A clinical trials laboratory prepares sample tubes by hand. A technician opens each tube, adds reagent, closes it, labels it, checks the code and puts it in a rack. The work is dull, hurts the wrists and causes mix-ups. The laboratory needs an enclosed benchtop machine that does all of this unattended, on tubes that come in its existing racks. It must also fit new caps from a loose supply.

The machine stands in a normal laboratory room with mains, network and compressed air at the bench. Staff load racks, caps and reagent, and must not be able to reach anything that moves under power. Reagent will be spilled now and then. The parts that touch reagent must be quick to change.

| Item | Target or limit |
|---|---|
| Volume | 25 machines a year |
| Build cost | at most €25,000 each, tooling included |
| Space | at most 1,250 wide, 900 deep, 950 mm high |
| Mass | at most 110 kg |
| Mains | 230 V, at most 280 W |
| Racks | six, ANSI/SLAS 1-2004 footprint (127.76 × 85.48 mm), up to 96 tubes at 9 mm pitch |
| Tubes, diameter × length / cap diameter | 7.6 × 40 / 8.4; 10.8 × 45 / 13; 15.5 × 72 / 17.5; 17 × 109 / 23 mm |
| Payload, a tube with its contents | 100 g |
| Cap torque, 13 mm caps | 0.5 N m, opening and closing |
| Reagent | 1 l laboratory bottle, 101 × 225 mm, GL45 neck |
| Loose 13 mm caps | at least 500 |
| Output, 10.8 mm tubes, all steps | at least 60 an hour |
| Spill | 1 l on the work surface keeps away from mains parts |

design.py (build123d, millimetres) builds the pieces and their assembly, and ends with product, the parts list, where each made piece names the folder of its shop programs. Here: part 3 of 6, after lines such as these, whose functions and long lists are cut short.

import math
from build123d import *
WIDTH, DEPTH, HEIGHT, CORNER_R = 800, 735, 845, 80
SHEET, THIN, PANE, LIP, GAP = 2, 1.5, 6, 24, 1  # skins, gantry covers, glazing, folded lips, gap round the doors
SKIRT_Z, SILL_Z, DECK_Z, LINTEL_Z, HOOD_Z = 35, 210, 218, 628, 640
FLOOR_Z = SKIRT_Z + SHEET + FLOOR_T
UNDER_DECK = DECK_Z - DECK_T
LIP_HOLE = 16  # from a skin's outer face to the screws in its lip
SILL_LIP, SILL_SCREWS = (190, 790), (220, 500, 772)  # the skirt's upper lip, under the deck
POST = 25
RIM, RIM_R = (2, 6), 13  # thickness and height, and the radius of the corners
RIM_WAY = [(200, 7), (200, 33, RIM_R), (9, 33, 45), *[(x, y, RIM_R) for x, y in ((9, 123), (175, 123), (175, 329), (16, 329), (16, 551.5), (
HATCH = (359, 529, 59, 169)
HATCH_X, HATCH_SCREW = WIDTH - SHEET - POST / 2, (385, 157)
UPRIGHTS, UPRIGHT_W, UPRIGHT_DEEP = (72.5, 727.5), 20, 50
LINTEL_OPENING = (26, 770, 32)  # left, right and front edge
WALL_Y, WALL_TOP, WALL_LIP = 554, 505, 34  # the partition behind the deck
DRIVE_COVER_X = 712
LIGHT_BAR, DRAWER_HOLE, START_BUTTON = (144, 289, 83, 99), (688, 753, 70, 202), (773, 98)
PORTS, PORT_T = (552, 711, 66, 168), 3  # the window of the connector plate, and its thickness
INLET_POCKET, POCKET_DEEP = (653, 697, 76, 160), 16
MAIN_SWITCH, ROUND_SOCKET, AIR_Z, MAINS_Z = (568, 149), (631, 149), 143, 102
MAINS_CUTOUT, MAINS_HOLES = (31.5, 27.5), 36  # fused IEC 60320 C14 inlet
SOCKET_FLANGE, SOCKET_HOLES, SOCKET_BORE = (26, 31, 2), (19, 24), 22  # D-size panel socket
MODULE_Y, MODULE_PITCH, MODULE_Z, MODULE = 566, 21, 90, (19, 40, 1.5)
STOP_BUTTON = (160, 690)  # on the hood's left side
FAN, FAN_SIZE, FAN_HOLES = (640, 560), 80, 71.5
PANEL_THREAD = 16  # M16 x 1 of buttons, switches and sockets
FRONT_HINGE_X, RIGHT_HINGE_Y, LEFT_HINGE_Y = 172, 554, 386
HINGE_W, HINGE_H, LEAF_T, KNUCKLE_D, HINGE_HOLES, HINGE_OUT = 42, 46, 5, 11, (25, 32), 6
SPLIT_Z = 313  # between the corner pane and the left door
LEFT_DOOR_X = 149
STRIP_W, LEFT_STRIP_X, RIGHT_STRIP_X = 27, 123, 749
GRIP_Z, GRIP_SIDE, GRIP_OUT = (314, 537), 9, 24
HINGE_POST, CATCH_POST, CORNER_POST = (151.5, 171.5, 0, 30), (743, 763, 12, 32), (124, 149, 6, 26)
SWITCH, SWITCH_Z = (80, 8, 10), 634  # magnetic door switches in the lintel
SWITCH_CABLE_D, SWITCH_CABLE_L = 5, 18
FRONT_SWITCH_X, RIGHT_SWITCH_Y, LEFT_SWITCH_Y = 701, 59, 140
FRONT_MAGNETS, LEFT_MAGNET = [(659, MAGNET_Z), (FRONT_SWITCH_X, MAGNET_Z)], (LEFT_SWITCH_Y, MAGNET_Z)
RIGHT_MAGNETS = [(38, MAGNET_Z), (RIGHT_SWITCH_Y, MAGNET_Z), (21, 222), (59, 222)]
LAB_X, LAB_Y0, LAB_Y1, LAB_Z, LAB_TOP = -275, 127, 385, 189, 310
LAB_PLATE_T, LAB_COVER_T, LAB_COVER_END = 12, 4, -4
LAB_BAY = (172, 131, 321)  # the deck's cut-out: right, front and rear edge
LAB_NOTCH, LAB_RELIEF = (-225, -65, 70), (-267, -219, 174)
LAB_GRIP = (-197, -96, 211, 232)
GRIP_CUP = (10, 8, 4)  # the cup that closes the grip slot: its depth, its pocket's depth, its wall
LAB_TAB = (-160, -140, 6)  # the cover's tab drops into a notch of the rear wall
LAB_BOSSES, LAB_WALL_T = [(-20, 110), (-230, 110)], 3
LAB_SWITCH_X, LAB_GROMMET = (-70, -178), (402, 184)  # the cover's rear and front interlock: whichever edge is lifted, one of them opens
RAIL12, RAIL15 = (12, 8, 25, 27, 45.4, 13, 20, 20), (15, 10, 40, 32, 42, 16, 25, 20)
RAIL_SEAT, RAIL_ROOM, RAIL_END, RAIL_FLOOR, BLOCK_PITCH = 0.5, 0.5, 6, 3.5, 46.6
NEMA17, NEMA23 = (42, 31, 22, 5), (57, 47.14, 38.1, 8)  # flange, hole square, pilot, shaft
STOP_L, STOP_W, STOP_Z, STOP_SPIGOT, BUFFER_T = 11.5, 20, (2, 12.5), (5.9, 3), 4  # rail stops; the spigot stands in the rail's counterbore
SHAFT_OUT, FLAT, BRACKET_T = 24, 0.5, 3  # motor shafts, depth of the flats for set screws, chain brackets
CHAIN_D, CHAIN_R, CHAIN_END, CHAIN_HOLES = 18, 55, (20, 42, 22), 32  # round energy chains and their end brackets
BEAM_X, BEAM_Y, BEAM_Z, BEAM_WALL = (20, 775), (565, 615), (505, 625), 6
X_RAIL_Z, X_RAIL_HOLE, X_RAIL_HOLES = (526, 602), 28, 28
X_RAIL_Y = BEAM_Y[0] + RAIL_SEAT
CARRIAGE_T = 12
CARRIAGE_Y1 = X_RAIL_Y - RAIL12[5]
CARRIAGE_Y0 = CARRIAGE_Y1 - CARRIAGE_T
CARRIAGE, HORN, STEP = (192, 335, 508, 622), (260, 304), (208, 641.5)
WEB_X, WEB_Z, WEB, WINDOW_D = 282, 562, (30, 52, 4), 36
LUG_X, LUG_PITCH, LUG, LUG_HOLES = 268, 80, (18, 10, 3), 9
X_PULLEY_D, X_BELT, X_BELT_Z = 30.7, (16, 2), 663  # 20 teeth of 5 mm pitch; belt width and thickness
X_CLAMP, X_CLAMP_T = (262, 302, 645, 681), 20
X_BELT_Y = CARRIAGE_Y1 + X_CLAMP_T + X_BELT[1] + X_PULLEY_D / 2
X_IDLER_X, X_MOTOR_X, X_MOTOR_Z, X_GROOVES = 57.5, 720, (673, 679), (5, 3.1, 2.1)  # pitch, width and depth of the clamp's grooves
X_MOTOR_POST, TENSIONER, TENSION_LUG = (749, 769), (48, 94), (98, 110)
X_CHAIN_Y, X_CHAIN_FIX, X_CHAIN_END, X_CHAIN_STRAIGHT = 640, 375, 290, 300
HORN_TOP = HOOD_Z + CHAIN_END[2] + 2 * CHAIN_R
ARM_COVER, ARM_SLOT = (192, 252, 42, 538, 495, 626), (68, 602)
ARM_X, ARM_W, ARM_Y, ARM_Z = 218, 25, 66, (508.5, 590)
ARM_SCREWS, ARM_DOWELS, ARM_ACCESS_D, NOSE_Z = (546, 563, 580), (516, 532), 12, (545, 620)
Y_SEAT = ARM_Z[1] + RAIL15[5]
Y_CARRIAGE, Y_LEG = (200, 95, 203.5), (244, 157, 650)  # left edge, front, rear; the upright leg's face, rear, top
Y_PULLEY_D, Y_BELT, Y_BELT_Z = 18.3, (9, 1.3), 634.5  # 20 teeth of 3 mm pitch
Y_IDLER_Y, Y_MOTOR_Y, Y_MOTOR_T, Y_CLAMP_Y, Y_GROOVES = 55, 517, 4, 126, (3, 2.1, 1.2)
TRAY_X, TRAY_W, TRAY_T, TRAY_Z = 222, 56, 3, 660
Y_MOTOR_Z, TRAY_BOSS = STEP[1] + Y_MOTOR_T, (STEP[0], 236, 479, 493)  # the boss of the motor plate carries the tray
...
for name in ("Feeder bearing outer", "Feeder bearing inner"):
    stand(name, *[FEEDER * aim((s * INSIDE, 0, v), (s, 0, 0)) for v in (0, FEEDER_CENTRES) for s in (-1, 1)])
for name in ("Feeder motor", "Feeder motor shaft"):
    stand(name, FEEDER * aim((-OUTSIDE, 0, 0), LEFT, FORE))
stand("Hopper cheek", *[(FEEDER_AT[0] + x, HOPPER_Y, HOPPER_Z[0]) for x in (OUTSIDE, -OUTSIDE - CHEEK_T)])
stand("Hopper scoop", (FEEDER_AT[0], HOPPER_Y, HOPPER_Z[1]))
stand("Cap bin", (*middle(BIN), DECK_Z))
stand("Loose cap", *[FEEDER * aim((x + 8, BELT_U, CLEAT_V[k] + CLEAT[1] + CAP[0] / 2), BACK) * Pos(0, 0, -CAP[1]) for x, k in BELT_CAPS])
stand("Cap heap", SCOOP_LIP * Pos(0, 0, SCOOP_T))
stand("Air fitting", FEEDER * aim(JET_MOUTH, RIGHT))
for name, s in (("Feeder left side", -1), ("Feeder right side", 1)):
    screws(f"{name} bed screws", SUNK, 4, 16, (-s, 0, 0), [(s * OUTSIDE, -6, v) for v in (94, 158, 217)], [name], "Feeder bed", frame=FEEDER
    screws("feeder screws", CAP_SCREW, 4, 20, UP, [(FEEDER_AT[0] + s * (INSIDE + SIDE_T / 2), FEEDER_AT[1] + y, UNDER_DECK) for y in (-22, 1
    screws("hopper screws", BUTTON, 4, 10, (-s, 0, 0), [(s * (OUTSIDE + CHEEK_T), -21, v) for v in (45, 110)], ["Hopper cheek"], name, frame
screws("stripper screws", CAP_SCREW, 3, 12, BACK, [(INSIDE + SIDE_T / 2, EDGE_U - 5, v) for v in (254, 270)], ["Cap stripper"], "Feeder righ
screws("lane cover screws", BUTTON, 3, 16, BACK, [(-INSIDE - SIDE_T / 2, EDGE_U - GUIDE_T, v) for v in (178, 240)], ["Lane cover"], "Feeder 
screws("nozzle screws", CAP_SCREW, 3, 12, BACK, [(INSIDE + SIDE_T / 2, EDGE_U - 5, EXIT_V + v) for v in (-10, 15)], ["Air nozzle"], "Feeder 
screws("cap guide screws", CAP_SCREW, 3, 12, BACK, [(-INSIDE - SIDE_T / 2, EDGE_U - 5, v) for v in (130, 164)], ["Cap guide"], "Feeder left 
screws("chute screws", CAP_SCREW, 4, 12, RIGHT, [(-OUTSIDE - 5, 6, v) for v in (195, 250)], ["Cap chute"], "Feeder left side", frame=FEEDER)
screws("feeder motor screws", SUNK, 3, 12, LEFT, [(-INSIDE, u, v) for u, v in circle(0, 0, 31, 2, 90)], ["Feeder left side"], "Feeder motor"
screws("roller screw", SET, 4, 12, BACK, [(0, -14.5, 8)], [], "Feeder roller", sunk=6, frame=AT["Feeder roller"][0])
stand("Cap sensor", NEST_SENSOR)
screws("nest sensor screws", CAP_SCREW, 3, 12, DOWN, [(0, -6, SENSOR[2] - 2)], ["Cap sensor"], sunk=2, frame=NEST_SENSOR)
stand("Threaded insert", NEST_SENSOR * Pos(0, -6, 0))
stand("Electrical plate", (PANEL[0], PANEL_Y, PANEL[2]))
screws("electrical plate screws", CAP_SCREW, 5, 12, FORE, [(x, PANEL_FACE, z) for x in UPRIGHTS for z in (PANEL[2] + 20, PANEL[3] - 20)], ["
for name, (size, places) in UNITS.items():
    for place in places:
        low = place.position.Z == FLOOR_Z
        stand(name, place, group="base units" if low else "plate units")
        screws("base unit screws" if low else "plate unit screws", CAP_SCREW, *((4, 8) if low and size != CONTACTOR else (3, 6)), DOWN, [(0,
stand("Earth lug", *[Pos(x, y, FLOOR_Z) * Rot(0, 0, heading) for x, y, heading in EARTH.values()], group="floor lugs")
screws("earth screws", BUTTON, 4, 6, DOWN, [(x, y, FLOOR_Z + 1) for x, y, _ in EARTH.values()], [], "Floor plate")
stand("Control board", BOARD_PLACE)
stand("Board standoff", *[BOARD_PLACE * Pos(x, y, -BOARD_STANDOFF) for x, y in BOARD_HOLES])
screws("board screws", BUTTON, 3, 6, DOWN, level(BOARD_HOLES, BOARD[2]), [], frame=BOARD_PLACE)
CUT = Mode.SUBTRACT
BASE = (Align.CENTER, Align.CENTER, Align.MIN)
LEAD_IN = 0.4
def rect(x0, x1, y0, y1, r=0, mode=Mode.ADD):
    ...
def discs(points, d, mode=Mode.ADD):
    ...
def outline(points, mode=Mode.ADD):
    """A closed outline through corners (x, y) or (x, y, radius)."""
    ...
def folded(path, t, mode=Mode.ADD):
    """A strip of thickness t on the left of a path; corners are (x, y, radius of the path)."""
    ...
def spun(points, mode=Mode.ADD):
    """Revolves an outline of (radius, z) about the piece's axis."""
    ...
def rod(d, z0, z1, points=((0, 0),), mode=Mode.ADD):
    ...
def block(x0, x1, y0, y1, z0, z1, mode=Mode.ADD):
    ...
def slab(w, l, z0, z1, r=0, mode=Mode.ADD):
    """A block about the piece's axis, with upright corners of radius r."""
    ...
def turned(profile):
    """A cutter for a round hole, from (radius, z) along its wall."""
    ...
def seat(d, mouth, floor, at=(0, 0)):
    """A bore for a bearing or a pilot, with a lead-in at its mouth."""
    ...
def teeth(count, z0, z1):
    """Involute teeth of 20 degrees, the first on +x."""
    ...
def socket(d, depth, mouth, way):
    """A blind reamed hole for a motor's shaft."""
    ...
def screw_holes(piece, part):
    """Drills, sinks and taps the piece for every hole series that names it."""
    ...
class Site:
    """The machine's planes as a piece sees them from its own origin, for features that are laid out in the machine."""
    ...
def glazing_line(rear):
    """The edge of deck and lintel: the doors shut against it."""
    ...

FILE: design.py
def make_deck_rim():
    """It is bonded on with sealant, behind the left front posts, round the labeller's bay, along the left edge, the partition and the right edge, and inside the door catch."""
    with BuildPart() as part:
        with BuildSketch():
            folded(RIM_WAY, RIM[0])
        extrude(amount=RIM[1])
    return part.part


def make_lintel():
    at, notch = Site("Lintel"), SWITCH[0] / 2 + 1
    with BuildPart() as part:
        with BuildSketch(at.top(LINTEL_Z)):
            outline(glazing_line(PANEL_Y))
            left, right, fore = LINTEL_OPENING
            outline([(left, fore, 40), (right, fore, 6), (right, BEAM_Y[1], 6), (left, BEAM_Y[1], 6)], CUT)
            rect(FRONT_SWITCH_X - notch, FRONT_SWITCH_X + notch, 0, SWITCH_IN, mode=CUT)
            rect(WIDTH - SWITCH_IN, WIDTH, RIGHT_SWITCH_Y - notch, RIGHT_SWITCH_Y + notch, mode=CUT)
            rect(0, SWITCH_IN, LEFT_SWITCH_Y - notch, LEFT_SWITCH_Y + notch, mode=CUT)
        extrude(amount=HOOD_Z - LINTEL_Z)
        add([at.own * place * turned([(SWITCH_CABLE_D / 2, 1), (SWITCH_CABLE_D / 2, -SWITCH_CABLE_L)]) for place in SWITCHES], mode=CUT)  # the switches' cables
        at.screw_holes(part)
    return part.part


def post(piece, w, l, high):
    with BuildPart() as part:
        Box(w, l, high, align=BASE)
        screw_holes(piece, part)
    return part.part


def door_post(piece, top=LINTEL_Z):
    x0, x1, y0, y1 = DOOR_POSTS[piece]
    return post(piece, x1 - x0, y1 - y0, top - DECK_Z)


def make_base_post():
    return post("Base post", POST, POST, UNDER_DECK - FLOOR_Z)


def make_upright():
    return post("Upright", UPRIGHT_W, UPRIGHT_DEEP, LINTEL_Z - FLOOR_Z)


def make_hinge_post():
    return door_post("Hinge post")


def make_catch_post():
    return door_post("Catch post")


def make_right_post():
    return door_post("Right post")


def make_left_post():
    return door_post("Left post")


def make_corner_post():
    return door_post("Corner post", SPLIT_Z - GAP)


def make_labeller_bar():
    with BuildPart() as part:
        Box(LAB_BAY[0] - LAB_X - SHEET, POST, POST, align=(Align.MIN, Align.CENTER, Align.CENTER))
        screw_holes("Labeller bar", part)
    return part.part


# ======================================================================== Skins

LIP_START, LIP_END = CORNER_R + 6, WIDTH - LIP - 4


def corner_wall(back, right, t):
    """The plan of a skin or pane that runs round the front left corner."""
    folded([(0, back), (0, 0, CORNER_R), (right, 0)], t)


def make_front_skirt():
    at, back = Site("Front skirt"), LAB_Y0 - SHEET
    with BuildPart() as part:
        with BuildSketch(at.top(SKIRT_Z)):
            corner_wall(back, WIDTH - SHEET, SHEET)
        extrude(amount=SILL_Z - SKIRT_Z)
        at.lip(((LIP_START + LIP_END) / 2, 0, SKIRT_Z), BACK, UP, LIP_END - LIP_START)
        at.lip((0, (LIP_START + back) / 2, SKIRT_Z), RIGHT, UP, back - LIP_START)
        at.lip((sum(SILL_LIP) / 2, 0, SILL_Z), BACK, DOWN, SILL_LIP[1] - SILL_LIP[0])
        with BuildSketch(at.top(SILL_Z - SHEET)):  # the lip passes the catch post's screw
            rect(middle(CATCH_POST)[0] - 5, middle(CATCH_POST)[0] + 5, LIP_HOLE, 2 * LIP, 4)
        extrude(amount=SHEET, mode=CUT)
        with BuildSketch(at.front(SHEET)):
            rect(*LIGHT_BAR, 1)
            rect(*DRAWER_HOLE, 1)
            discs([START_BUTTON], PANEL_THREAD + 0.3)
        extrude(amount=SHEET, mode=CUT)
        at.screw_holes(part)
    return part.part


def make_right_panel():
    at, back = Site("Right panel"), DEPTH - SHEET
    with BuildPart() as part:
        with BuildSketch(at.top(SKIRT_Z)):
            folded([(WIDTH, 0), (WIDTH, back, 2 * SHEET), (WIDTH - LIP, back)], SHEET)
        extrude(amount=HOOD_Z - SKIRT_Z)
        at.lip((WIDTH, (6 + back - 30) / 2, SKIRT_Z), LEFT, UP, back - 36)
        with BuildSketch(at.side(WIDTH - SHEET)):
            rect(-1, RIGHT_HINGE_Y + GAP, SILL_Z, HOOD_Z, mode=Mode.ADD)
            rect(*HATCH, 2)
            rect(*PORTS, 2)
        extrude(amount=SHEET, mode=CUT)
        at.screw_holes(part)
    return part.part

def make_left_panel():
    at, fore, back = Site("Left panel"), LEFT_HINGE_Y + GAP, DEPTH - SHEET
    with BuildPart() as part:
        with BuildSketch(at.top(SKIRT_Z)):
            folded([(LIP, back), (0, back, 2 * SHEET), (0, fore)], SHEET)
        extrude(amount=HOOD_Z - SKIRT_Z)
        at.lip((0, (fore + back - 30) / 2, SKIRT_Z), RIGHT, UP, back - 30 - fore)
        with BuildSketch(at.side(0)):
            discs([LAB_GROMMET], GROMMET_HOLE)
        extrude(amount=SHEET, mode=CUT)
        at.screw_holes(part)
    return part.part


def make_rear_panel():
    at = Site("Rear panel")
    with BuildPart() as part:
        with BuildSketch(at.front(DEPTH)):
            rect(0, WIDTH, SKIRT_Z, HOOD_Z, 2)
            with Locations(*grid(*FAN, 7, 1, 8, 0), *grid(200, 110, 20, 1, 8, 0)):
                SlotOverall(58, 4, rotation=90, mode=CUT)
        extrude(amount=SHEET)
        at.screw_holes(part)
    return part.part


def make_hood_front():
    at, back = Site("Hood front"), DEPTH - SHEET
    with BuildPart() as part:
        with BuildSketch(at.top(HOOD_Z)):
            corner_wall(back, WIDTH - SHEET, SHEET)
        extrude(amount=HEIGHT - HOOD_Z)
        at.lip(((LIP_START + LIP_END) / 2, 0, HOOD_Z), BACK, UP, LIP_END - LIP_START)
        at.lip((0, (LIP_START + back - 30) / 2, HOOD_Z), RIGHT, UP, back - 30 - LIP_START)
        with BuildSketch(at.side(0)):
            discs([STOP_BUTTON], PANEL_THREAD + 0.3)
        extrude(amount=SHEET, mode=CUT)
        at.screw_holes(part)
    return part.part


def make_hood_rear():
    at = Site("Hood rear")
    with BuildPart() as part:
        with BuildSketch(at.top(HOOD_Z)):
            folded([(WIDTH, 0), (WIDTH, DEPTH, 2 * SHEET), (0, DEPTH)], SHEET)
        extrude(amount=HEIGHT - HOOD_Z)
        at.lip((WIDTH, (6 + DEPTH - 54) / 2, HOOD_Z), LEFT, UP, DEPTH - 60)
        at.screw_holes(part)
    return part.part


def make_roof():
    with BuildPart() as part:
        with BuildSketch():
            outline([(SHEET, SHEET, CORNER_R - SHEET), (WIDTH - SHEET, SHEET), (WIDTH - SHEET, DEPTH - SHEET, SHEET), (SHEET, DEPTH - SHEET)])
        extrude(amount=SHEET)
    return part.part


def make_partition():
    at = Site("Partition")
    with BuildPart() as part:
        with BuildSketch(at.front(WALL_Y + SHEET)):
            rect(SHEET + GAP, WIDTH - PANE - GAP, DECK_Z, WALL_TOP)
            discs([WALL_GROMMET], GROMMET_HOLE, CUT)
        extrude(amount=SHEET)
        at.lip((WIDTH / 2, WALL_Y, DECK_Z), BACK, UP, WIDTH - 60, WALL_LIP)
        at.lip((WIDTH / 2, WALL_Y, WALL_TOP), BACK, DOWN, WIDTH - 60, WALL_LIP)
        at.screw_holes(part)
    return part.part


def make_drive_cover():
    at = Site("Drive cover")
    with BuildPart() as part:
        with BuildSketch(at.front(WALL_Y + SHEET)):
            rect(DRIVE_COVER_X, WIDTH - PANE - GAP, WALL_TOP + GAP, LINTEL_Z - GAP, 1)
        extrude(amount=SHEET)
        at.screw_holes(part)
    return part.part


def make_hatch():
    at, (y0, y1, z0, z1) = Site("Hatch"), HATCH
    with BuildPart() as part:
        with BuildSketch(at.side(WIDTH - SHEET)):
            rect(y0 + 0.5, y1 - 0.5, z0 + 0.5, z1 - 0.5, 2)
            discs([HATCH_SCREW], CLEARANCE[5], CUT)
        extrude(amount=SHEET)
    return part.part


def make_connector_plate():
    at, (y0, y1, z0, z1) = Site("Connector plate"), PORTS
    with BuildPart() as part:
        with BuildSketch(at.side(PORT_X - PORT_T)):
            rect(y0 - 10, y1 + 10, z0 - 18, z1 + 18, 4)
            rect(*INLET_POCKET, 3, CUT)
            discs([MAIN_SWITCH], PANEL_THREAD + 0.3, CUT)
            discs([ROUND_SOCKET], SOCKET_BORE + 0.3, CUT)
            rect(MODULE_Y - 8, MODULE_Y + 8, MODULE_Z - 9, MODULE_Z + 9, 1, CUT)
        extrude(amount=PORT_T)
        at.screw_holes(part)
    return part.part


def make_inlet_pocket():
    at, (y0, y1, z0, z1) = Site("Inlet pocket"), INLET_POCKET
    with BuildPart() as part:
        with BuildSketch(at.side(POCKET_X - 4)):
            rect(y0 - 10, y1 + 10, z0 - 4, z1 + 4, 3)
            discs([(POCKET_Y, AIR_Z)], PANEL_THREAD + 0.3, CUT)
            with Locations((POCKET_Y, MAINS_Z)):
                RectangleRounded(*MAINS_CUTOUT, 3.5, mode=CUT)
        extrude(amount=POCKET_DEEP + 4)
        with BuildSketch(at.side(POCKET_X)):
            rect(*INLET_POCKET, 3.5)
        extrude(amount=POCKET_DEEP, mode=CUT)
        at.screw_holes(part)
    return part.part


def make_labeller_housing():
    at = Site("Labeller housing")
    with BuildPart() as part:
        with BuildSketch(at.top(SKIRT_Z)):
            folded([(LAB_X + LIP, LAB_Y1), (LAB_X, LAB_Y1, 2 * SHEET), (LAB_X, LAB_Y0, 2 * SHEET), (-SHEET, LAB_Y0)], SHEET)
        extrude(amount=LAB_Z - SKIRT_Z)
        with BuildSketch(at.front(LAB_Y0 + SHEET)):
            rect(*LAB_NOTCH[:2], 0, LAB_NOTCH[2], 2)
            rect(LAB_RELIEF[0] + 3, *LAB_RELIEF[1:], LAB_Z + 10, 1)
        extrude(amount=SHEET, mode=CUT)
        at.screw_holes(part)
    return part.part


def make_labeller_rear_wall():
    at = Site("Labeller rear wall")
    with BuildPart() as part:
        with BuildSketch(at.front(LAB_Y1)):
            rect(LAB_X + LIP + 0.5, -SHEET, SKIRT_Z, LAB_Z, 1)
            rect(LAB_TAB[0] - 0.4, LAB_TAB[1] + 0.4, LAB_Z - LAB_TAB[2] - 1, LAB_Z + 10, 1, CUT)
        extrude(amount=LAB_WALL_T)
        at.screw_holes(part)
    return part.part


def make_labeller_cover():
    at = Site("Labeller cover")
    with BuildPart() as part:
        with BuildSketch(at.side(LAB_X + LAB_COVER_T)):
            folded([(LAB_Y1, LAB_Z), (LAB_Y1, LAB_TOP, 2 * LAB_COVER_T), (LAB_Y0, LAB_TOP, 2 * LAB_COVER_T), (LAB_Y0, LAB_Z)], LAB_COVER_T)
        extrude(amount=LAB_COVER_END - LAB_X - LAB_COVER_T)
        with BuildSketch(at.front(LAB_Y1)):
            rect(*LAB_TAB[:2], LAB_Z - LAB_TAB[2], LAB_Z + 10, 2)
        extrude(amount=LAB_COVER_T)
        with BuildSketch(at.front(LAB_Y1)):
            discs(COVER_MAGNETS[:1], MAGNET_HOLE)
        extrude(amount=LAB_COVER_T, mode=CUT)
        with BuildSketch(at.front(LAB_Y0 + LAB_COVER_T)):
            discs(COVER_MAGNETS[1:], MAGNET_HOLE)
            with Locations(middle(LAB_GRIP)):
                SlotOverall(LAB_GRIP[1] - LAB_GRIP[0], LAB_GRIP[3] - LAB_GRIP[2])
        extrude(amount=LAB_COVER_T, mode=CUT)
        at.screw_holes(part)
    return part.part


def make_cover_key():
    with BuildPart() as part:
        slab(44, 14, -10, 0, 3)
        screw_holes("Cover key", part)
    return part.part


def make_grip_cup():
    """It closes the cover's grip slot, so that no finger reaches the reel."""
    (thick, deep, wall), (x0, x1, z0, z1) = GRIP_CUP, LAB_GRIP
    with BuildPart() as part:
        with BuildSketch(Plane.XZ):
            SlotOverall(x1 - x0 + 2 * wall, z1 - z0 + 2 * wall)
        extrude(amount=-thick)
        with BuildSketch(Plane.XZ):
            SlotOverall(x1 - x0, z1 - z0)
        extrude(amount=-deep, mode=CUT)
    return part.part


def make_labeller_cover_end():
    with BuildPart() as part:
        with BuildSketch(Site("Labeller cover end").side(LAB_X)):
            outline([(LAB_Y1, LAB_Z), (LAB_Y1, LAB_TOP, 2 * LAB_COVER_T), (LAB_Y0, LAB_TOP, 2 * LAB_COVER_T), (LAB_Y0, LAB_Z)])
        extrude(amount=LAB_COVER_T)
    return part.part


# ======================================================================== Doors

DOOR_Z = (SILL_Z + GAP, HOOD_Z - GAP)
MAGNET_HOLE = 6.2


def make_front_door():
    at = Site("Front door")
    with BuildPart() as part:
        with BuildSketch(at.front(PANE)):
            rect(FRONT_HINGE_X + GAP, WIDTH - PANE - GAP, *DOOR_Z, 2)
            discs(FRONT_MAGNETS, MAGNET_HOLE, CUT)
        extrude(amount=PANE)
        at.screw_holes(part)
    return part.part


def make_right_door():
    at = Site("Right door")
    with BuildPart() as part:
        with BuildSketch(at.side(WIDTH - PANE)):
            rect(0, RIGHT_HINGE_Y - GAP, *DOOR_Z, 2)
            discs(RIGHT_MAGNETS, MAGNET_HOLE, CUT)
        extrude(amount=PANE)
        at.screw_holes(part)
    return part.part


def make_left_door():
    at = Site("Left door")
    with BuildPart() as part:
        with BuildSketch(at.top(SPLIT_Z + GAP)):
            corner_wall(LEFT_HINGE_Y - GAP, LEFT_DOOR_X, PANE)
        extrude(amount=DOOR_Z[1] - SPLIT_Z - GAP)
        with BuildSketch(at.side(0)):
            discs([LEFT_MAGNET], MAGNET_HOLE)
        extrude(amount=PANE, mode=CUT)
        at.screw_holes(part)
    return part.part


def make_corner_pane():
    at = Site("Corner pane")
    with BuildPart() as part:
        with BuildSketch(at.top(DOOR_Z[0])):
            corner_wall(LAB_Y0 - SHEET, LEFT_DOOR_X, PANE)
        extrude(amount=SPLIT_Z - GAP - DOOR_Z[0])
        at.screw_holes(part)
    return part.part


def handle(piece, x, bottom):
    at, fin = Site(piece), x + STRIP_W + GRIP_SIDE
    with BuildPart() as part:
        with BuildSketch(at.front(0)):
            rect(x, x + STRIP_W, bottom, DOOR_Z[1])
            rect(x, fin, *GRIP_Z)
        extrude(amount=SHEET)
        at.lip((fin, 0, sum(GRIP_Z) / 2), FORE, LEFT, GRIP_Z[1] - GRIP_Z[0], GRIP_OUT, relief=False)
        fillet(part.edges().filter_by(Axis.X).group_by(Axis.Y)[0], 10)
        at.screw_holes(part)
    return part.part


def make_right_handle():
    return handle("Right handle", RIGHT_STRIP_X, DOOR_Z[0])


def make_left_handle():
    return handle("Left handle", LEFT_STRIP_X, SPLIT_Z + GAP)


def make_corner_strip():
    with BuildPart() as part:
        with BuildSketch(Plane.XZ):
            rect(0, STRIP_W, GAP, SPLIT_Z - GAP - SILL_Z, 1)
        extrude(amount=SHEET)
        screw_holes("Corner strip", part)
    return part.part


def make_hinge_backing_plate():
    with BuildPart() as part:
        with BuildSketch(Plane.XZ):
            RectangleRounded(14, HINGE_H, 3)
        extrude(amount=-LEAF_T)
        screw_holes("Hinge backing plate", part)
    return part.part


# ======================================================================== X axis

def make_x_beam():
    at = Site("X beam")
    with BuildPart() as part:
        with BuildSketch(at.side(BEAM_X[0])):
            rect(*BEAM_Y, *BEAM_Z)
            rect(BEAM_Y[0] + BEAM_WALL, BEAM_Y[1] - BEAM_WALL, BEAM_Z[0] + BEAM_WALL, BEAM_Z[1] - BEAM_WALL, mode=CUT)
        extrude(amount=BEAM_X[1] - BEAM_X[0])
        for z in X_RAIL_Z:  # each rail lies on the lower shoulder of its seat
            at.block(*BEAM_X, BEAM_Y[0], X_RAIL_Y, z - RAIL12[0] / 2, z + RAIL12[0] / 2 + RAIL_ROOM, mode=CUT)
        with BuildSketch(at.front(BEAM_Y[1])):  # the driver's way to the arm's screws
            discs([(ARM_X, z) for z in ARM_SCREWS], ARM_ACCESS_D)
        extrude(amount=BEAM_Y[1] - BEAM_Y[0], mode=CUT)
        at.screw_holes(part)
    return part.part


def make_x_carriage():
    at, (x0, x1, z0, z1) = Site("X carriage"), CARRIAGE
    with BuildPart() as part:
        with BuildSketch(at.front(CARRIAGE_Y1)):
            outline([(x0, z0, 2), (x1, z0, 2), (x1, z1, 2), (HORN[1], z1, 6), (HORN[1], HORN_TOP), (HORN[0], HORN_TOP), (HORN[0], STEP[1], 3.5), STEP, (STEP[0], z1, 6), (x0, z1, 2)])
            discs([(WEB_X + s * (WINDOW_D / 2 + 5), WEB_Z) for s in (-1, 1)], WINDOW_D, CUT)
            with Locations((ARM_X, ARM_DOWELS[1])):
                SlotOverall(*DOWEL_SLOT, rotation=90, mode=CUT)
        extrude(amount=CARRIAGE_T)
        at.screw_holes(part)
    return part.part


def make_carriage_web():
    with BuildPart() as part:
        with BuildSketch(Plane.XZ):
            RectangleRounded(WEB[0], WEB[1], 1.5)
            discs([(s * (WINDOW_D / 2 + 13), 0) for s in (-1, 1)], WINDOW_D + 14, CUT)
        extrude(amount=WEB[2])
        screw_holes("Carriage web", part)
    return part.part


def make_carriage_lug():
    with BuildPart() as part:
        slab(*LUG[:2], 0, LUG[2], 2)
        screw_holes("Carriage lug", part)
    return part.part


def make_rail_stop():
    """It straddles the rail; the spigot carries the screw's head and takes the blow."""
    with BuildPart() as part:
        block(-RAIL_END, STOP_L, -STOP_W / 2, STOP_W / 2, *STOP_Z)
        block(-RAIL_END, STOP_L, -RAIL12[0] / 2 - 0.2, RAIL12[0] / 2 + 0.2, 0, RAIL12[1], CUT)
        rod(STOP_SPIGOT[0], RAIL12[1] - STOP_SPIGOT[1], RAIL12[1])
        screw_holes("Rail stop", part)
    return part.part


def make_rail_buffer():
    with BuildPart() as part:
        with BuildSketch(Plane.YZ):
            rect(-STOP_W / 2, STOP_W / 2, STOP_Z[0] + 1, STOP_Z[1], 1)
            rect(-RAIL12[0] / 2 - 0.3, RAIL12[0] / 2 + 0.3, 0, RAIL12[1] + 0.3, mode=CUT)
        extrude(amount=BUFFER_T)
    return part.part


def make_x_motor_post():
    return post("X motor post", X_MOTOR_POST[1] - X_MOTOR_POST[0], 45, X_MOTOR_Z[0] - BEAM_Z[1])


def make_x_motor_plate():
    with BuildPart() as part:
        with BuildSketch():
            rect(-31, X_MOTOR_POST[1] - X_MOTOR_X, -31, 31, 4)
        extrude(amount=X_MOTOR_Z[1] - X_MOTOR_Z[0])
        seat(NEMA23[2] + 0.1, X_MOTOR_Z[1] - X_MOTOR_Z[0], 0)  # NEMA 23 pilot
        screw_holes("X motor plate", part)
    return part.part


def make_x_belt_block():
    with BuildPart() as part:
        Box(X_CLAMP[1] - X_CLAMP[0], X_CLAMP_T, X_CLAMP[3] - X_CLAMP[2], align=(Align.CENTER, Align.MIN, Align.CENTER))
        screw_holes("X belt block", part)
    return part.part


def belt_clamp(piece, w, l, thick, belt, grooves):
    """A channel for the belt's back, with grooves for its teeth."""
    pitch, wide, deep = grooves
    with BuildPart() as part:
        slab(w, l, 0, thick, 1)
        slab(w, belt[0] + 0.4, 0, belt[1], mode=CUT)
        with BuildSketch():
            with GridLocations(pitch, 0, int(w / pitch) - 1, 1):
                SlotCenterToCenter(belt[0] + 0.4, wide, rotation=90)
        extrude(amount=belt[1] + deep, mode=CUT)
        screw_holes(piece, part)
    return part.part


def make_x_belt_clamp():
    return belt_clamp("X belt clamp", X_CLAMP[1] - X_CLAMP[0], X_CLAMP[3] - X_CLAMP[2], 8, X_BELT, X_GROOVES)


def make_tensioner():
    at = Site("Tensioner")
    with BuildPart() as part:
        with BuildSketch(at.top(BEAM_Z[1])):
            rect(*TENSIONER, X_BELT_Y - 17, X_BELT_Y + 17, 2)
            with Locations(*TENSIONER_SCREWS):
                SlotCenterToCenter(6, CLEARANCE[5], mode=CUT)
        extrude(amount=TENSIONER_TOP - BEAM_Z[1])
        at.screw_holes(part)
    return part.part


def make_tension_lug():
    return post("Tension lug", TENSION_LUG[1] - TENSION_LUG[0], 34, TENSIONER_TOP - BEAM_Z[1])


def make_x_chain_bracket():
    at = Site("X chain bracket")
    with BuildPart() as part:
        with BuildSketch(at.top(HORN_TOP)):
            outline([(HORN[0], CARRIAGE_Y0, 3), (HORN[1], CARRIAGE_Y0, 3), (HORN[1], X_CHAIN_Y - CHAIN_END[1] / 2, 10), (X_CHAIN_END + 2, X_CHAIN_Y + CHAIN_END[1] / 2, 3), (HORN[0], X_CHAIN_Y + CHAIN_END[1] / 2, 3)])
        extrude(amount=BRACKET_T)
        at.screw_holes(part)
    return part.part


# ======================================================================== Y axis

def make_arm_beam():
    at = Site("Arm beam")
    with BuildPart() as part:
        with BuildSketch(at.side(ARM_X - ARM_W / 2)):
            rect(ARM_Y, CARRIAGE_Y0, *ARM_Z)
            with Locations(*grid(285, ARM_Z[0] + 38, 4, 1, 98, 0)):
                RectangleRounded(84, 48, 12, mode=CUT)
        extrude(amount=ARM_W)
        at.screw_holes(part)
    return part.part


def make_arm_nose():
    at = Site("Arm nose")
    with BuildPart() as part:
        with BuildSketch(at.top(NOSE_Z[0])):
            outline([(ARM_COVER[0] + THIN, NOSE_Y, HEAD_R), (ARM_COVER[1] - THIN, NOSE_Y), (ARM_COVER[1] - THIN, ARM_Y), (ARM_COVER[0] + THIN, ARM_Y)])
        extrude(amount=NOSE_Z[1] - NOSE_Z[0])
        at.screw_holes(part)
    return part.part


def make_arm_left_cover():
    at, (x0, x1, y0, y1, z0, z1) = Site("Arm left cover"), ARM_COVER
    with BuildPart() as part:
        with BuildSketch(at.top(z0)):
            folded([(x0, y1), (x0, y0, HEAD_R), (x1, y0)], THIN)
        extrude(amount=z1 - z0)
        at.screw_holes(part)
    return part.part


def make_arm_right_cover():
    at, (x0, x1, y0, y1, z0, z1) = Site("Arm right cover"), ARM_COVER
    with BuildPart() as part:
        with BuildSketch(at.front(y1)):
            folded([(x0 + THIN + 0.5, z0), (x1, z0, 2 * THIN), (x1, z1)], THIN)
        extrude(amount=y1 - NOSE_Y - 0.5)
        with BuildSketch(at.side(x1 - THIN)):  # the carriage's slot
            rect(ARM_SLOT[0], y1 + 10, ARM_SLOT[1], z1 + 10, 2)
        extrude(amount=THIN, mode=CUT)
        with BuildSketch(at.top(z0)):
            rect(x0, x0 + HEAD_R, y0, y0 + HEAD_R)
        extrude(amount=THIN, mode=CUT)
        at.screw_holes(part)
    return part.part


def make_y_carriage():
    at = Site("Y carriage")
    with BuildPart() as part:
        at.block(Y_CARRIAGE[0], HEAD[0], *Y_CARRIAGE[1:], Y_SEAT, Y_SEAT + CARRIAGE_T)
        at.block(Y_LEG[0], HEAD[0], Y_CARRIAGE[1], Y_LEG[1], Y_SEAT, Y_LEG[2])
        at.screw_holes(part)
    return part.part


def make_y_belt_clamp():
    return belt_clamp("Y belt clamp", 26, 27, 5, Y_BELT, Y_GROOVES)


def make_y_motor_plate():
    at, (x0, x1, y0, y1) = Site("Y motor plate"), TRAY_BOSS
    with BuildPart() as part:
        with BuildSketch(at.top(STEP[1])):
            outline([(x0, y0), (x1, y0), (x1, y1 + 1, 3.2), (HEAD[0] - 1, y1 + 1, 2), (HEAD[0] - 1, CARRIAGE_Y1, 2), (x0, CARRIAGE_Y1, 2)])
            with Locations(*Y_PLATE_SCREWS):  # the slots tension the belt
                SlotCenterToCenter(2.5, CLEARANCE[4], rotation=90, mode=CUT)
        extrude(amount=Y_MOTOR_T)
        at.block(x0, x1, y0, y1 - 2, Y_MOTOR_Z, TRAY_Z)
        seat(NEMA17[2] + 0.1, Y_MOTOR_T, 0)  # NEMA 17 pilot
        at.screw_holes(part)
    return part.part


def make_chain_tray():
    at, half = Site("Chain tray"), TRAY_W / 2
    with BuildPart() as part:
        with BuildSketch(at.front(Y_MOTOR_Y - 24)):
            folded([(TRAY_X - half, TRAY_Z + 16), (TRAY_X - half, TRAY_Z, 2 * TRAY_T), (TRAY_X + half, TRAY_Z, 2 * TRAY_T), (TRAY_X + half, TRAY_Z + 16)], TRAY_T)
        extrude(amount=Y_MOTOR_Y - 24 - Y_IDLER_Y + 7)
        with BuildSketch(at.top(TRAY_Z)):  # the motor plate moves as the belt is tensioned
            with Locations(*TRAY_SCREWS):
                SlotCenterToCenter(2.5, CLEARANCE[4], rotation=90)
        extrude(amount=TRAY_T, mode=CUT)
        at.screw_holes(part)
    return part.part


def make_y_chain_bracket():
    at = Site("Y chain bracket")
    with BuildPart() as part:
        with BuildSketch(at.top(HEAD_TOP)):
            rect(TRAY_X - CHAIN_END[1] / 2, HEAD_FACE + 1, Y_CHAIN_END - 3, Y_CHAIN_END + CHAIN_END[0] + 3, 3)
        extrude(amount=BRACKET_T)
        at.screw_holes(part)
    return part.part


# ======================================================================== Z axis

def make_head_plate():
    at, fore, back, (step, crest), (y0, y1, tip) = Site("Head plate"), HEAD[2] + THIN, HEAD[3] - THIN, HEAD_CREST, HEAD_TONGUE
    with BuildPart() as part:
        with BuildSketch(at.side(HEAD[0])):
            outline([(fore, HEAD_Z), (y0 - 8, HEAD_Z), (y0 - 8, HEAD_Z + 6, 3.2), (y0, HEAD_Z + 6, 3.2), (y0, tip), (y1, tip), (y1, HEAD_Z, 6), (back, HEAD_Z),
                     (back, HEAD_TOP), (step, HEAD_TOP, 3.2), (step, crest, 2), (fore, crest, 2)])
            rect(SCREW_Y - 20, SCREW_Y + 6, HEAD_Z + 20, 585, 8, CUT)
            with Locations((HEAD_DOWELS[1], HEAD_DOWEL_Z)):
                SlotOverall(*DOWEL_SLOT, mode=CUT)
        extrude(amount=HEAD_T)
        at.screw_holes(part)
    return part.part


def make_sensor_bar():
    with BuildPart() as part:
        Box(HEAD_T, HEAD_TONGUE[0] - SENSOR_BAR[0], SENSOR_BAR[2] - SENSOR_BAR[1], align=BASE)
        screw_holes("Sensor bar", part)
    return part.part


def make_head_cover():
    at, (x0, x1, y0, y1) = Site("Head cover"), HEAD
    with BuildPart() as part:
        with BuildSketch(at.top(HEAD_Z)):
            folded([(x0, y0), (x1, y0, HEAD_R), (x1, y1, HEAD_R), (x0, y1)], THIN)
        extrude(amount=Z_MOTOR_Z[1] - HEAD_Z)
        at.screw_holes(part)
    return part.part


def make_z_slide():
    at = Site("Z slide")
    with BuildPart() as part:
        with BuildSketch(at.side(SLIDE_X0)):
            rect(SLIDE_Y0, SLIDE_Y1, *SLIDE_Z)
            for spot, turn in ((HOUSING_DOWELS[1], 90), (PLATE_DOWELS[1], 0)):
                with Locations(spot):
                    SlotOverall(*DOWEL_SLOT, rotation=turn, mode=CUT)
        extrude(amount=SLIDE_X1 - SLIDE_X0)
        at.screw_holes(part)
    return part.part


def make_slide_cover():
    at, (x1, z0, z1) = Site("Slide cover"), SLIDE_COVER
    with BuildPart() as part:
        with BuildSketch(at.top(z0)):
            folded([(SLIDE_X1, SLIDE_Y0), (x1, SLIDE_Y0, HEAD_R), (x1, SLIDE_Y1, HEAD_R), (SLIDE_X1, SLIDE_Y1)], THIN)
        extrude(amount=z1 - z0)
        with BuildSketch(at.front(SLIDE_Y0 + THIN)):
            with Locations((TOOL_X, sum(COVER_SLOT) / 2)):
                SlotOverall(COVER_SLOT[1] - COVER_SLOT[0], 5, rotation=90)
        extrude(amount=THIN, mode=CUT)
        at.screw_holes(part)
    return part.part


def make_nut_block():
    at = Site("Nut block")
    with BuildPart() as part:
        with BuildSketch(at.top(NUT_Z[0])):  # the slanted side clears the slide's cover
            outline([(SLIDE_X0, SLIDE_Y1), (SLIDE_X1, SLIDE_Y1), (SCREW_X + 16, SLIDE_Y1 + 3), (SCREW_X + 16, SCREW_Y + 21), (SLIDE_X0, SCREW_Y + 21)])
        extrude(amount=NUT_Z[1] - NUT_Z[0])
        seat(NUT_D + 0.1, NUT_Z[1] - NUT_Z[0], 0)
        at.screw_holes(part)
    return part.part


def make_screw_bearing_block():
    at, high = Site("Screw bearing block"), Z_BEARING_Z[1] - Z_BEARING_Z[0]
    with BuildPart() as part:
        at.block(HEAD_FACE, SCREW_X + 17, SCREW_Y - 17, SCREW_Y + 17, Z_BEARING_Z[0], Z_BEARING_Z[1] - RING_PROUD)
        seat(Z_BEARING[1], high - RING_PROUD, high - 2 * Z_BEARING[2])  # two 706A bearings
        rod(14, 0, high, mode=CUT)
        at.screw_holes(part)
    return part.part


def make_bearing_retainer():
    with BuildPart() as part:
        slab(30, 30, 0, SHEET, 3)
        rod(14, 0, SHEET, mode=CUT)
        screw_holes("Bearing retainer", part)
    return part.part


def make_z_motor_plate():
    at = Site("Z motor plate")
    with BuildPart() as part:
        at.block(HEAD_FACE, SCREW_X + NEMA17[0] / 2, SCREW_Y - NEMA17[0] / 2, SCREW_Y + NEMA17[0] / 2, *Z_MOTOR_Z)
        seat(NEMA17[2] + 0.1, Z_MOTOR_Z[1] - Z_MOTOR_Z[0], 0)  # NEMA 17 pilot
        at.screw_holes(part)
    return part.part


# ======================================================================== Gripper

def slide_shelf(at, z0, z1):
    """A block on the Z slide that fills the slide cover."""
    with BuildSketch(at.top(z0)) as plan:
        outline([(SLIDE_X1, SLIDE_Y0 + THIN), (SLIDE_COVER[0] - THIN - 0.3, SLIDE_Y0 + THIN, HEAD_R), (SLIDE_COVER[0] - THIN - 0.3, SLIDE_Y1 - THIN, HEAD_R), (SLIDE_X1, SLIDE_Y1 - THIN)])
    extrude(plan.sketch, z1 - z0)


def make_spindle_housing():
    at, high = Site("Spindle housing"), HOUSING_Z[1] - HOUSING_Z[0] - RING_PROUD
    with BuildPart() as part:
        slide_shelf(at, HOUSING_Z[0], HOUSING_Z[0] + high)
        seat(SPINDLE_BEARING[1], high, BEARING_Z[0] - HOUSING_Z[0])  # two 6802 bearings
        rod(21.5, 0, high, mode=CUT)
        at.screw_holes(part)
    return part.part


def make_gripper_motor_plate():
    at, high, (bore, outside, floor) = Site("Gripper motor plate"), GRIP_PLATE_Z[1] - GRIP_PLATE_Z[0], MOTOR_WELL
    well, face = (PINION[0] - TOOL_X, PINION[1] - TOOL_Y), SPINDLE_MOTOR_Z - GRIP_PLATE_Z[0]
    with BuildPart() as part:
        slide_shelf(at, SPINDLE_MOTOR_Z - floor, GRIP_PLATE_Z[1])
        with BuildSketch():
            Circle(SLIDE_W)
            discs([well], outside, CUT)
        extrude(amount=face - floor, mode=CUT)
        rod(bore, face, high, [well], CUT)
        seat(GEARMOTOR[3] + 0.1, high, 0)
        seat(GEARMOTOR[3] + 0.1, face, face - floor, well)
        rod(GROMMET_HOLE, 0, high, [(SLIDE_WIRE[0] - TOOL_X, SLIDE_WIRE[1] - TOOL_Y)], CUT)
        at.screw_holes(part)
    return part.part


def spindle_spacer(bore, outside):  # the two are faced to one length, so that the bearings keep their play
    return ring(bore, outside, BEARING_Z[1] - BEARING_Z[0] - SPINDLE_BEARING[2])


def make_bearing_spacer():
    return spindle_spacer(SPACER_BORE, SPINDLE_BEARING[1] - 0.2)


def make_inner_spacer():
    return spindle_spacer(INNER_BORE, SPINDLE_PILOT)


def make_spindle_retainer():
    with BuildPart() as part:
        rod(RETAINER[0], 0, SHEET)
        rod(SPACER_BORE, 0, SHEET, mode=CUT)
        screw_holes("Spindle retainer", part)
    return part.part


SPINDLE_JOURNAL = SPINDLE_BEARING[0] + SPINDLE_PRESS  # ground to m5
SPINDLE_STEPS = [(d, z0 - FLANGE_Z, z1 - FLANGE_Z) for d, z0, z1 in (
    (SPINDLE_JOURNAL, BEARING_Z[0], BEARING_Z[0] + SPINDLE_BEARING[2]), (SPINDLE_RELIEF, BEARING_Z[0] + SPINDLE_BEARING[2], BEARING_Z[1]),
    (SPINDLE_JOURNAL, BEARING_Z[1], HOUSING_Z[1]), (GEAR_SEAT, HOUSING_Z[1], SPINDLE_TOP))]


def make_spindle():
    flange, thick, shoulder, top = SPINDLE_FLANGE[0] / 2, SPINDLE_FLANGE[1], BEARING_Z[0] - FLANGE_Z, SPINDLE_TOP - FLANGE_Z
    bore, pilot, end = BUSH[0] / 2, SPINDLE_PILOT / 2 - 0.02, GEAR_SEAT / 2
    steps = [(d / 2, z) for d, *ends in SPINDLE_STEPS for z in ends]
    with BuildPart() as part:
        spun([(bore, LEAD_IN), (bore + LEAD_IN, 0), (flange, 0), (flange, thick), (pilot, thick), (pilot, shoulder - LEAD_IN), (pilot - LEAD_IN, shoulder), *steps[:-1],
              (end, top - LEAD_IN), (end - LEAD_IN, top), (bore + LEAD_IN, top), (bore, top - LEAD_IN)])  # the bushes are pressed in flush
        block(-end, end, -pilot, FLAT - SPINDLE_BEARING[0] / 2, *(top - z for z in SPINDLE_FLAT), CUT)  # flat for the gear's screw
        screw_holes("Spindle", part)
    return part.part


def make_spindle_gear():
    z0, z1 = (z - HOUSING_Z[1] for z in GEAR_Z)
    with BuildPart() as part:
        teeth(WHEEL_TEETH, z0, z1)
        rod(22, 3.5, z0)
        rod(SPINDLE_PILOT, 0, 3.5)
        rod(SPINDLE_BEARING[0], 0, z1, mode=CUT)
        screw_holes("Spindle gear", part)
    return part.part


def make_spindle_pinion():
    face, (hub, length) = PINION_FACE, PINION_HUB
    with BuildPart() as part:
        teeth(PINION_TEETH, 0, face)
        rod(hub, face, face + length)
        rod(GEARMOTOR[4], 0, face + length, mode=CUT)
        screw_holes("Spindle pinion", part)
    return part.part

def make_cam_shaft():
    r, top = (CAM_SHAFT_D - CAM_PLAY) / 2, CAM_SHAFT_TOP - AT["Cam shaft"][0].position.Z
    with BuildPart() as part:
        spun([(0, 0), (r - LEAD_IN, 0), (r, LEAD_IN), (r, top - LEAD_IN), (r - LEAD_IN, top), (0, top)])
        socket(GEARMOTOR[4], CAM_SOCKET, (0, 0, top), DOWN)
        block(-r, r, -r, FLAT - CAM_SHAFT_D / 2, *CAM_FLAT, CUT)  # flat for the cam's set screw
        screw_holes("Cam shaft", part)
    return part.part


def make_cam_collar():
    with BuildPart() as part:
        rod(CAM_COLLAR[0], 0, CAM_COLLAR[2] - CAM_COLLAR[1])
        rod(CAM_SHAFT_D, 0, CAM_COLLAR[2] - CAM_COLLAR[1], mode=CUT)
        screw_holes("Cam collar", part)
    return part.part


def make_cam_disc():
    """A scroll: four spiral grooves draw the fingers' pins inward as it turns anticlockwise."""
    first, last = GRIP_TURN[0] - 2, GRIP_TURN[1] + 2
    turns = [first + (last - first) * k / 16 for k in range(17)]
    with BuildLine() as spiral:
        Spline(*[Vector(PIN_R - CAM_LEAD * turn / 360, 0).rotate(Axis.Z, -turn) for turn in turns])
    with BuildPart() as part:
        rod(CAM_D, 0, CAM_T)
        with BuildSketch():
            with PolarLocations(0, 4, JAW_ANGLES[0]):
                SlotArc(spiral.edge(), PIN_D + 0.06)
        extrude(amount=CAM_GROOVE, mode=CUT)
        rod(CAM_HUB, 0, FLANGE_Z - CAM_Z - CAM_GAP - 0.1)
        rod(CAM_SHAFT_D, 0, FLANGE_Z - CAM_Z, mode=CUT)
        screw_holes("Cam disc", part)
    return part.part


def make_collar():
    high = COLLAR_Z[1] - CAM_Z
    with BuildPart() as part:
        slab(COLLAR, COLLAR, 0, high, COLLAR_R)
        rod(CAM_ROOM, 0, high - COLLAR_ROOF, mode=CUT)
        seat(SPINDLE_PILOT, high - COLLAR_ROOF, high)
        screw_holes("Collar", part)
    return part.part


def make_jaw_guide():
    """Its rim hides the cover, and ends short of the collar, so that the screws clamp the cover."""
    floor, stroke, inside = JAW_TOP - COLLAR_Z[0], PIN_RANGE[1] - PIN_R, COLLAR - 2 * JAW_RIM
    high = floor + JAW_COVER_T - COVER_PLAY
    with BuildPart() as part:
        slab(COLLAR, COLLAR, 0, high, COLLAR_R)
        slab(inside, inside, floor, high, COLLAR_R - JAW_RIM, CUT)
        for width, reach, z in ((JAW_W + 0.08, JAW_R[1], floor - JAW_H), (FINGER_T + 0.4, FINGER_ROOT + 2.3, 0)):
            with BuildSketch(Plane.XY.offset(z)):
                for angle in JAW_ANGLES[:2]:
                    RectangleRounded(2 * (reach + stroke + 2), width, 2.2, rotation=angle)
            extrude(amount=high, mode=CUT)
        screw_holes("Jaw guide", part)
    return part.part


def make_jaw_cover():
    """It takes the tilt of the fingers' heads; the pins reach the cam through its slots, and screws and dowels pass its notches."""
    side, slot = COLLAR - 2 * (JAW_RIM + COVER_PLAY), PIN_D + 0.6
    with BuildPart() as part:
        with BuildSketch():
            RectangleRounded(side, side, COLLAR_R - JAW_RIM - COVER_PLAY)
            with PolarLocations(sum(PIN_RANGE) / 2, 4, JAW_ANGLES[0]):
                SlotCenterToCenter(PIN_RANGE[1] - PIN_RANGE[0], slot, mode=CUT)
            with PolarLocations(side / 2, 4):
                with GridLocations(0, JAW_HOLES[0], 1, 2):
                    SlotCenterToCenter(side - JAW_HOLES[1], slot, mode=CUT)
        extrude(amount=JAW_COVER_T)
    return part.part


def make_finger():
    face, (tip, knee), under, (lead, bevel), half = CAP[0] / 2, (z - JAW_TOP for z in FINGER_Z), -JAW_H, FINGER_LEAD, FINGER_TIP[1] / 2
    with BuildPart() as part:
        with BuildSketch(Plane.XZ):
            outline([(face, tip + lead), (face + bevel, tip), (face + FINGER_TIP[0] - 1, tip), (face + FINGER_TIP[0], tip + lead), (face + FINGER_TIP[0], knee, 10), (FINGER_ROOT, COLLAR_Z[0] - JAW_TOP - 1),
                     (FINGER_ROOT, under, 2), (JAW_R[1], under), (JAW_R[1], -0.05), (JAW_R[0], -0.05), (JAW_R[0], knee + 8, 10), (face, knee - 1)])
        extrude(amount=FINGER_T / 2, both=True)
        block(*JAW_R, -JAW_W / 2, JAW_W / 2, under, -0.05)
        for s in (-1, 1):  # the tip is slim enough for a rack of 96, and carries the rib
            with BuildSketch(Plane.YZ):
                outline([(s * (half - bevel), tip), (s * FINGER_T, tip), (s * FINGER_T, knee - 2.5), (s * half, knee - 2.5), (s * half, tip + lead)][::s])
            extrude(amount=JAW_R[1], mode=CUT)
            block(0, face + FINGER_RIB, *sorted((s * FINGER_RIB / 2, s * FINGER_T)), tip, under, CUT)
        screw_holes("Finger", part)
    return part.part


def tube_piece(d, wall, length):
    with BuildPart() as part:
        rod(d, 0, length)
        rod(d - 2 * wall, 0, length, mode=CUT)
    return part.part


# ======================================================================== Racks

def make_rack_store():
    at = Site("Rack store")
    with BuildPart() as part:
        with BuildSketch(at.top(DECK_Z)):
            rect(*STORE, 8)
            discs([(RACK_X[1], STORE[2] - 20)], 60, CUT)
            with Locations(STORE_DOWELS[1]):
                SlotOverall(*DOWEL_SLOT, mode=CUT)
        extrude(amount=STORE_T)
        fillet(part.faces().sort_by(Axis.Z)[-1].outer_wire().edges(), RACK_EDGE_R)
        with BuildSketch(at.top(RACK_Z)):  # six ANSI/SLAS 1-2004 pockets
            with Locations(*RACK_PLACES):
                RectangleRounded(RACK_W + 2 * RACK_PLAY, RACK_L + 2 * RACK_PLAY, 3.2)
        extrude(amount=RACK_SUNK, mode=CUT)
        at.screw_holes(part)
    return part.part


def rack_base(piece, high, floor):
    with BuildPart() as part:
        slab(RACK_W, RACK_L, 0, high, 3.2)
        slab(RACK_W - 5, 2 * RACK_SCREW - 7, floor, high, 7, CUT)
        if floor > RACK_FLOOR:
            slab(RACK_W - 5, 2 * RACK_SCREW - 7, 0, floor - RACK_FLOOR, 7, CUT)
        screw_holes(piece, part)
    return part.part


def make_rack_base():
    return rack_base("Rack base", RACK_BASE_H, RACK_FLOOR)


def make_rack_pedestal():
    return rack_base("Rack pedestal", PEDESTAL_H, PEDESTAL_FLOOR)


def make_rack_top():
    with BuildPart() as part:
        slab(RACK_W, RACK_L, 0, RACK_TOP_T, 3.2)
        rod(TUBE[0] + 0.4, 0, RACK_TOP_T, grid(0, 0, *GRID48), CUT)
        screw_holes("Rack top", part)
    return part.part


def block_rack(holes, high, deep, tube, cap):
    with BuildPart() as part:
        slab(RACK_W, RACK_L, 0, high, 3.2)
        fillet(part.edges().group_by(Axis.Z)[-1], RACK_EDGE_R)
        rod(math.ceil(2 * tube[0] + 0.5) / 2, high - deep, high, grid(0, 0, *holes), CUT)
    return part.part


def make_rack_96():
    (holes, high, deep, *_), (foot, ledge) = RACK96, RACK96_FOOT
    with BuildPart() as part:
        slab(RACK_W + RACK_PLAY, RACK_L + RACK_PLAY, 0, foot, 3.2)
        slab(RACK_W - 2 * ledge, RACK_L - 2 * ledge, foot, high, 3.2)
        rod(RACK96_BORE, high - deep, high, grid(0, 0, *holes), CUT)
    return part.part


def make_rack_24():
    return block_rack(*RACK24)


def make_rack_12():
    return block_rack(*RACK12)


# ======================================================================== Tube clamp and dosing slide

def make_clamp_post():
    at = Site("Clamp post")
    with BuildPart() as part:
        with BuildSketch(at.side(CLAMP_POST[0])):
            rect(CLAMP_Y - CLAMP_W / 2, CLAMP_Y + CLAMP_W / 2, DECK_Z, CLAMP_TOP)
            rect(CLAMP_Y - 13, CLAMP_Y + 13, DECK_Z + 24, DECK_Z + 64, 8, CUT)
            with Locations((DOSING_Y + GUIDE_OFFSET, DOSING_Z)):
                SlotOverall(*GUIDE_SLOT, mode=CUT)
        extrude(amount=CLAMP_POST[1] - CLAMP_POST[0])
        r = NEMA17[2] / 2 + 0.05  # NEMA 17 and NEMA 11 pilots
        add([at.own * AT[name][0] * turned([(r + LEAD_IN, 0), (r, LEAD_IN), (r, CLAMP_POST[1] - CLAMP_POST[0])]) for name in ("Clamp actuator", "Dosing actuator")], mode=CUT)
        at.screw_holes(part)
    return part.part


def clamp_plan():
    """The outline of body and lid, with the slot that the tube hangs through."""
    rect(CLAMP_X, CLAMP_POST[0], CLAMP_Y - CLAMP_W / 2, CLAMP_Y + CLAMP_W / 2)
    rect(*CLAMP_SLOT[:2], CLAMP_Y - CLAMP_SLOT[2] / 2, CLAMP_Y + CLAMP_SLOT[2] / 2, 3.2, CUT)


def make_clamp_body():
    at, (end, wide, floor) = Site("Clamp body"), CLAMP_POCKET
    with BuildPart() as part:
        with BuildSketch(at.top(CLAMP_Z[0])):
            clamp_plan()
        extrude(amount=CLAMP_Z[1] - CLAMP_Z[0])
        with BuildSketch(at.top(floor)):
            rect(end, CLAMP_POST[1], CLAMP_Y - wide / 2, CLAMP_Y + wide / 2, 3.2)
        extrude(amount=CLAMP_Z[1] - floor, mode=CUT)
        at.screw_holes(part)
    return part.part


def make_clamp_lid():
    at, (wide, deep), front = Site("Clamp lid"), GUTTER, CLAMP_Y - CLAMP_W / 2
    half = wide / 2 + GUTTER_WALL
    with BuildPart() as part:
        with BuildSketch(at.top(CLAMP_Z[1])):
            clamp_plan()
            rect(CLAMP_POST[0] - 1, CLAMP_POST[1], 0, DEPTH, mode=CUT)
            outline([(CANNULA_X - 2 * half, front), (CANNULA_X - half, front, 3.2), (CANNULA_X - half, GUTTER_Y[0] - half, half), (CANNULA_X + half, GUTTER_Y[0] - half, half),
                     (CANNULA_X + half, front, 3.2), (CANNULA_X + 2 * half, front), (CANNULA_X, front + half)])
            discs([(CANNULA_X, GUTTER_Y[0])], GUTTER_DRAIN, CUT)
        extrude(amount=LID_T)
        with BuildSketch(at.top(CLAMP_Z[1] + LID_T - deep)):
            with Locations((CANNULA_X, sum(GUTTER_Y) / 2)):
                SlotCenterToCenter(GUTTER_Y[1] - GUTTER_Y[0], wide, rotation=90)
        extrude(amount=deep, mode=CUT)
        at.screw_holes(part)
    return part.part


def make_clamp_jaw():
    half = CLAMP_POCKET[1] / 2 - JAW_PLAY
    with BuildPart() as part:
        block(0, CLAMP_JAW[1] - CLAMP_JAW[0], -half, half, CLAMP_POCKET[2] - CLAMP_AXIS_Z + JAW_PLAY, CLAMP_Z[1] - CLAMP_AXIS_Z - JAW_PLAY)
        screw_holes("Clamp jaw", part)
    return part.part


def make_cannula_holder():
    """A yoke: one leg holds the cannula and the other the guide pin; between them a nut clamps the web to the rod's shoulder."""
    (x0, x1, side), (outer, inner) = HOLDER, HOLDER_ARM
    back, near, far = x1 - x0, GUIDE_OFFSET - side / 2, GUIDE_OFFSET + side / 2
    with BuildPart() as part:
        with BuildSketch():
            outline([(0, outer), (back, outer), (back, far), (back - HOLDER_BOSS, far), (back - HOLDER_BOSS, near), (back - HOLDER_WEB, near, 2.2), (back - HOLDER_WEB, inner, 2.2), (0, inner)])
        extrude(amount=side / 2, both=True)
        with BuildSketch(Plane.XZ):
            discs([(CANNULA_X - x0, 0)], CANNULA_D + 0.1)
        extrude(amount=-outer, mode=CUT)
        with BuildSketch(Plane.YZ):
            Circle(ROD_HOLE / 2)
        extrude(amount=back, mode=CUT)
        screw_holes("Cannula holder", part)
    return part.part


def make_cannula():
    high = DOSING_Z - CANNULA_TIP
    with BuildPart() as part:
        with BuildLine(Plane.YZ):
            FilletPolyline((0, 0), (0, high), (-CANNULA_L, high), radius=CANNULA_R)
        with BuildSketch():
            Circle(CANNULA_D / 2)
            Circle(CANNULA_D / 2 - CANNULA_WALL, mode=CUT)
        sweep()
    return part.part


def make_drip_tray():
    w, l = DRIP_TRAY[1] - DRIP_TRAY[0], DRIP_TRAY[3] - DRIP_TRAY[2]
    with BuildPart() as part:
        slab(w, l, 0, DRIP_H, 8 + DRIP_WALL)
        slab(w - 2 * DRIP_WALL, l - 2 * DRIP_WALL, DRIP_WALL, DRIP_H, 8, CUT)
    return part.part
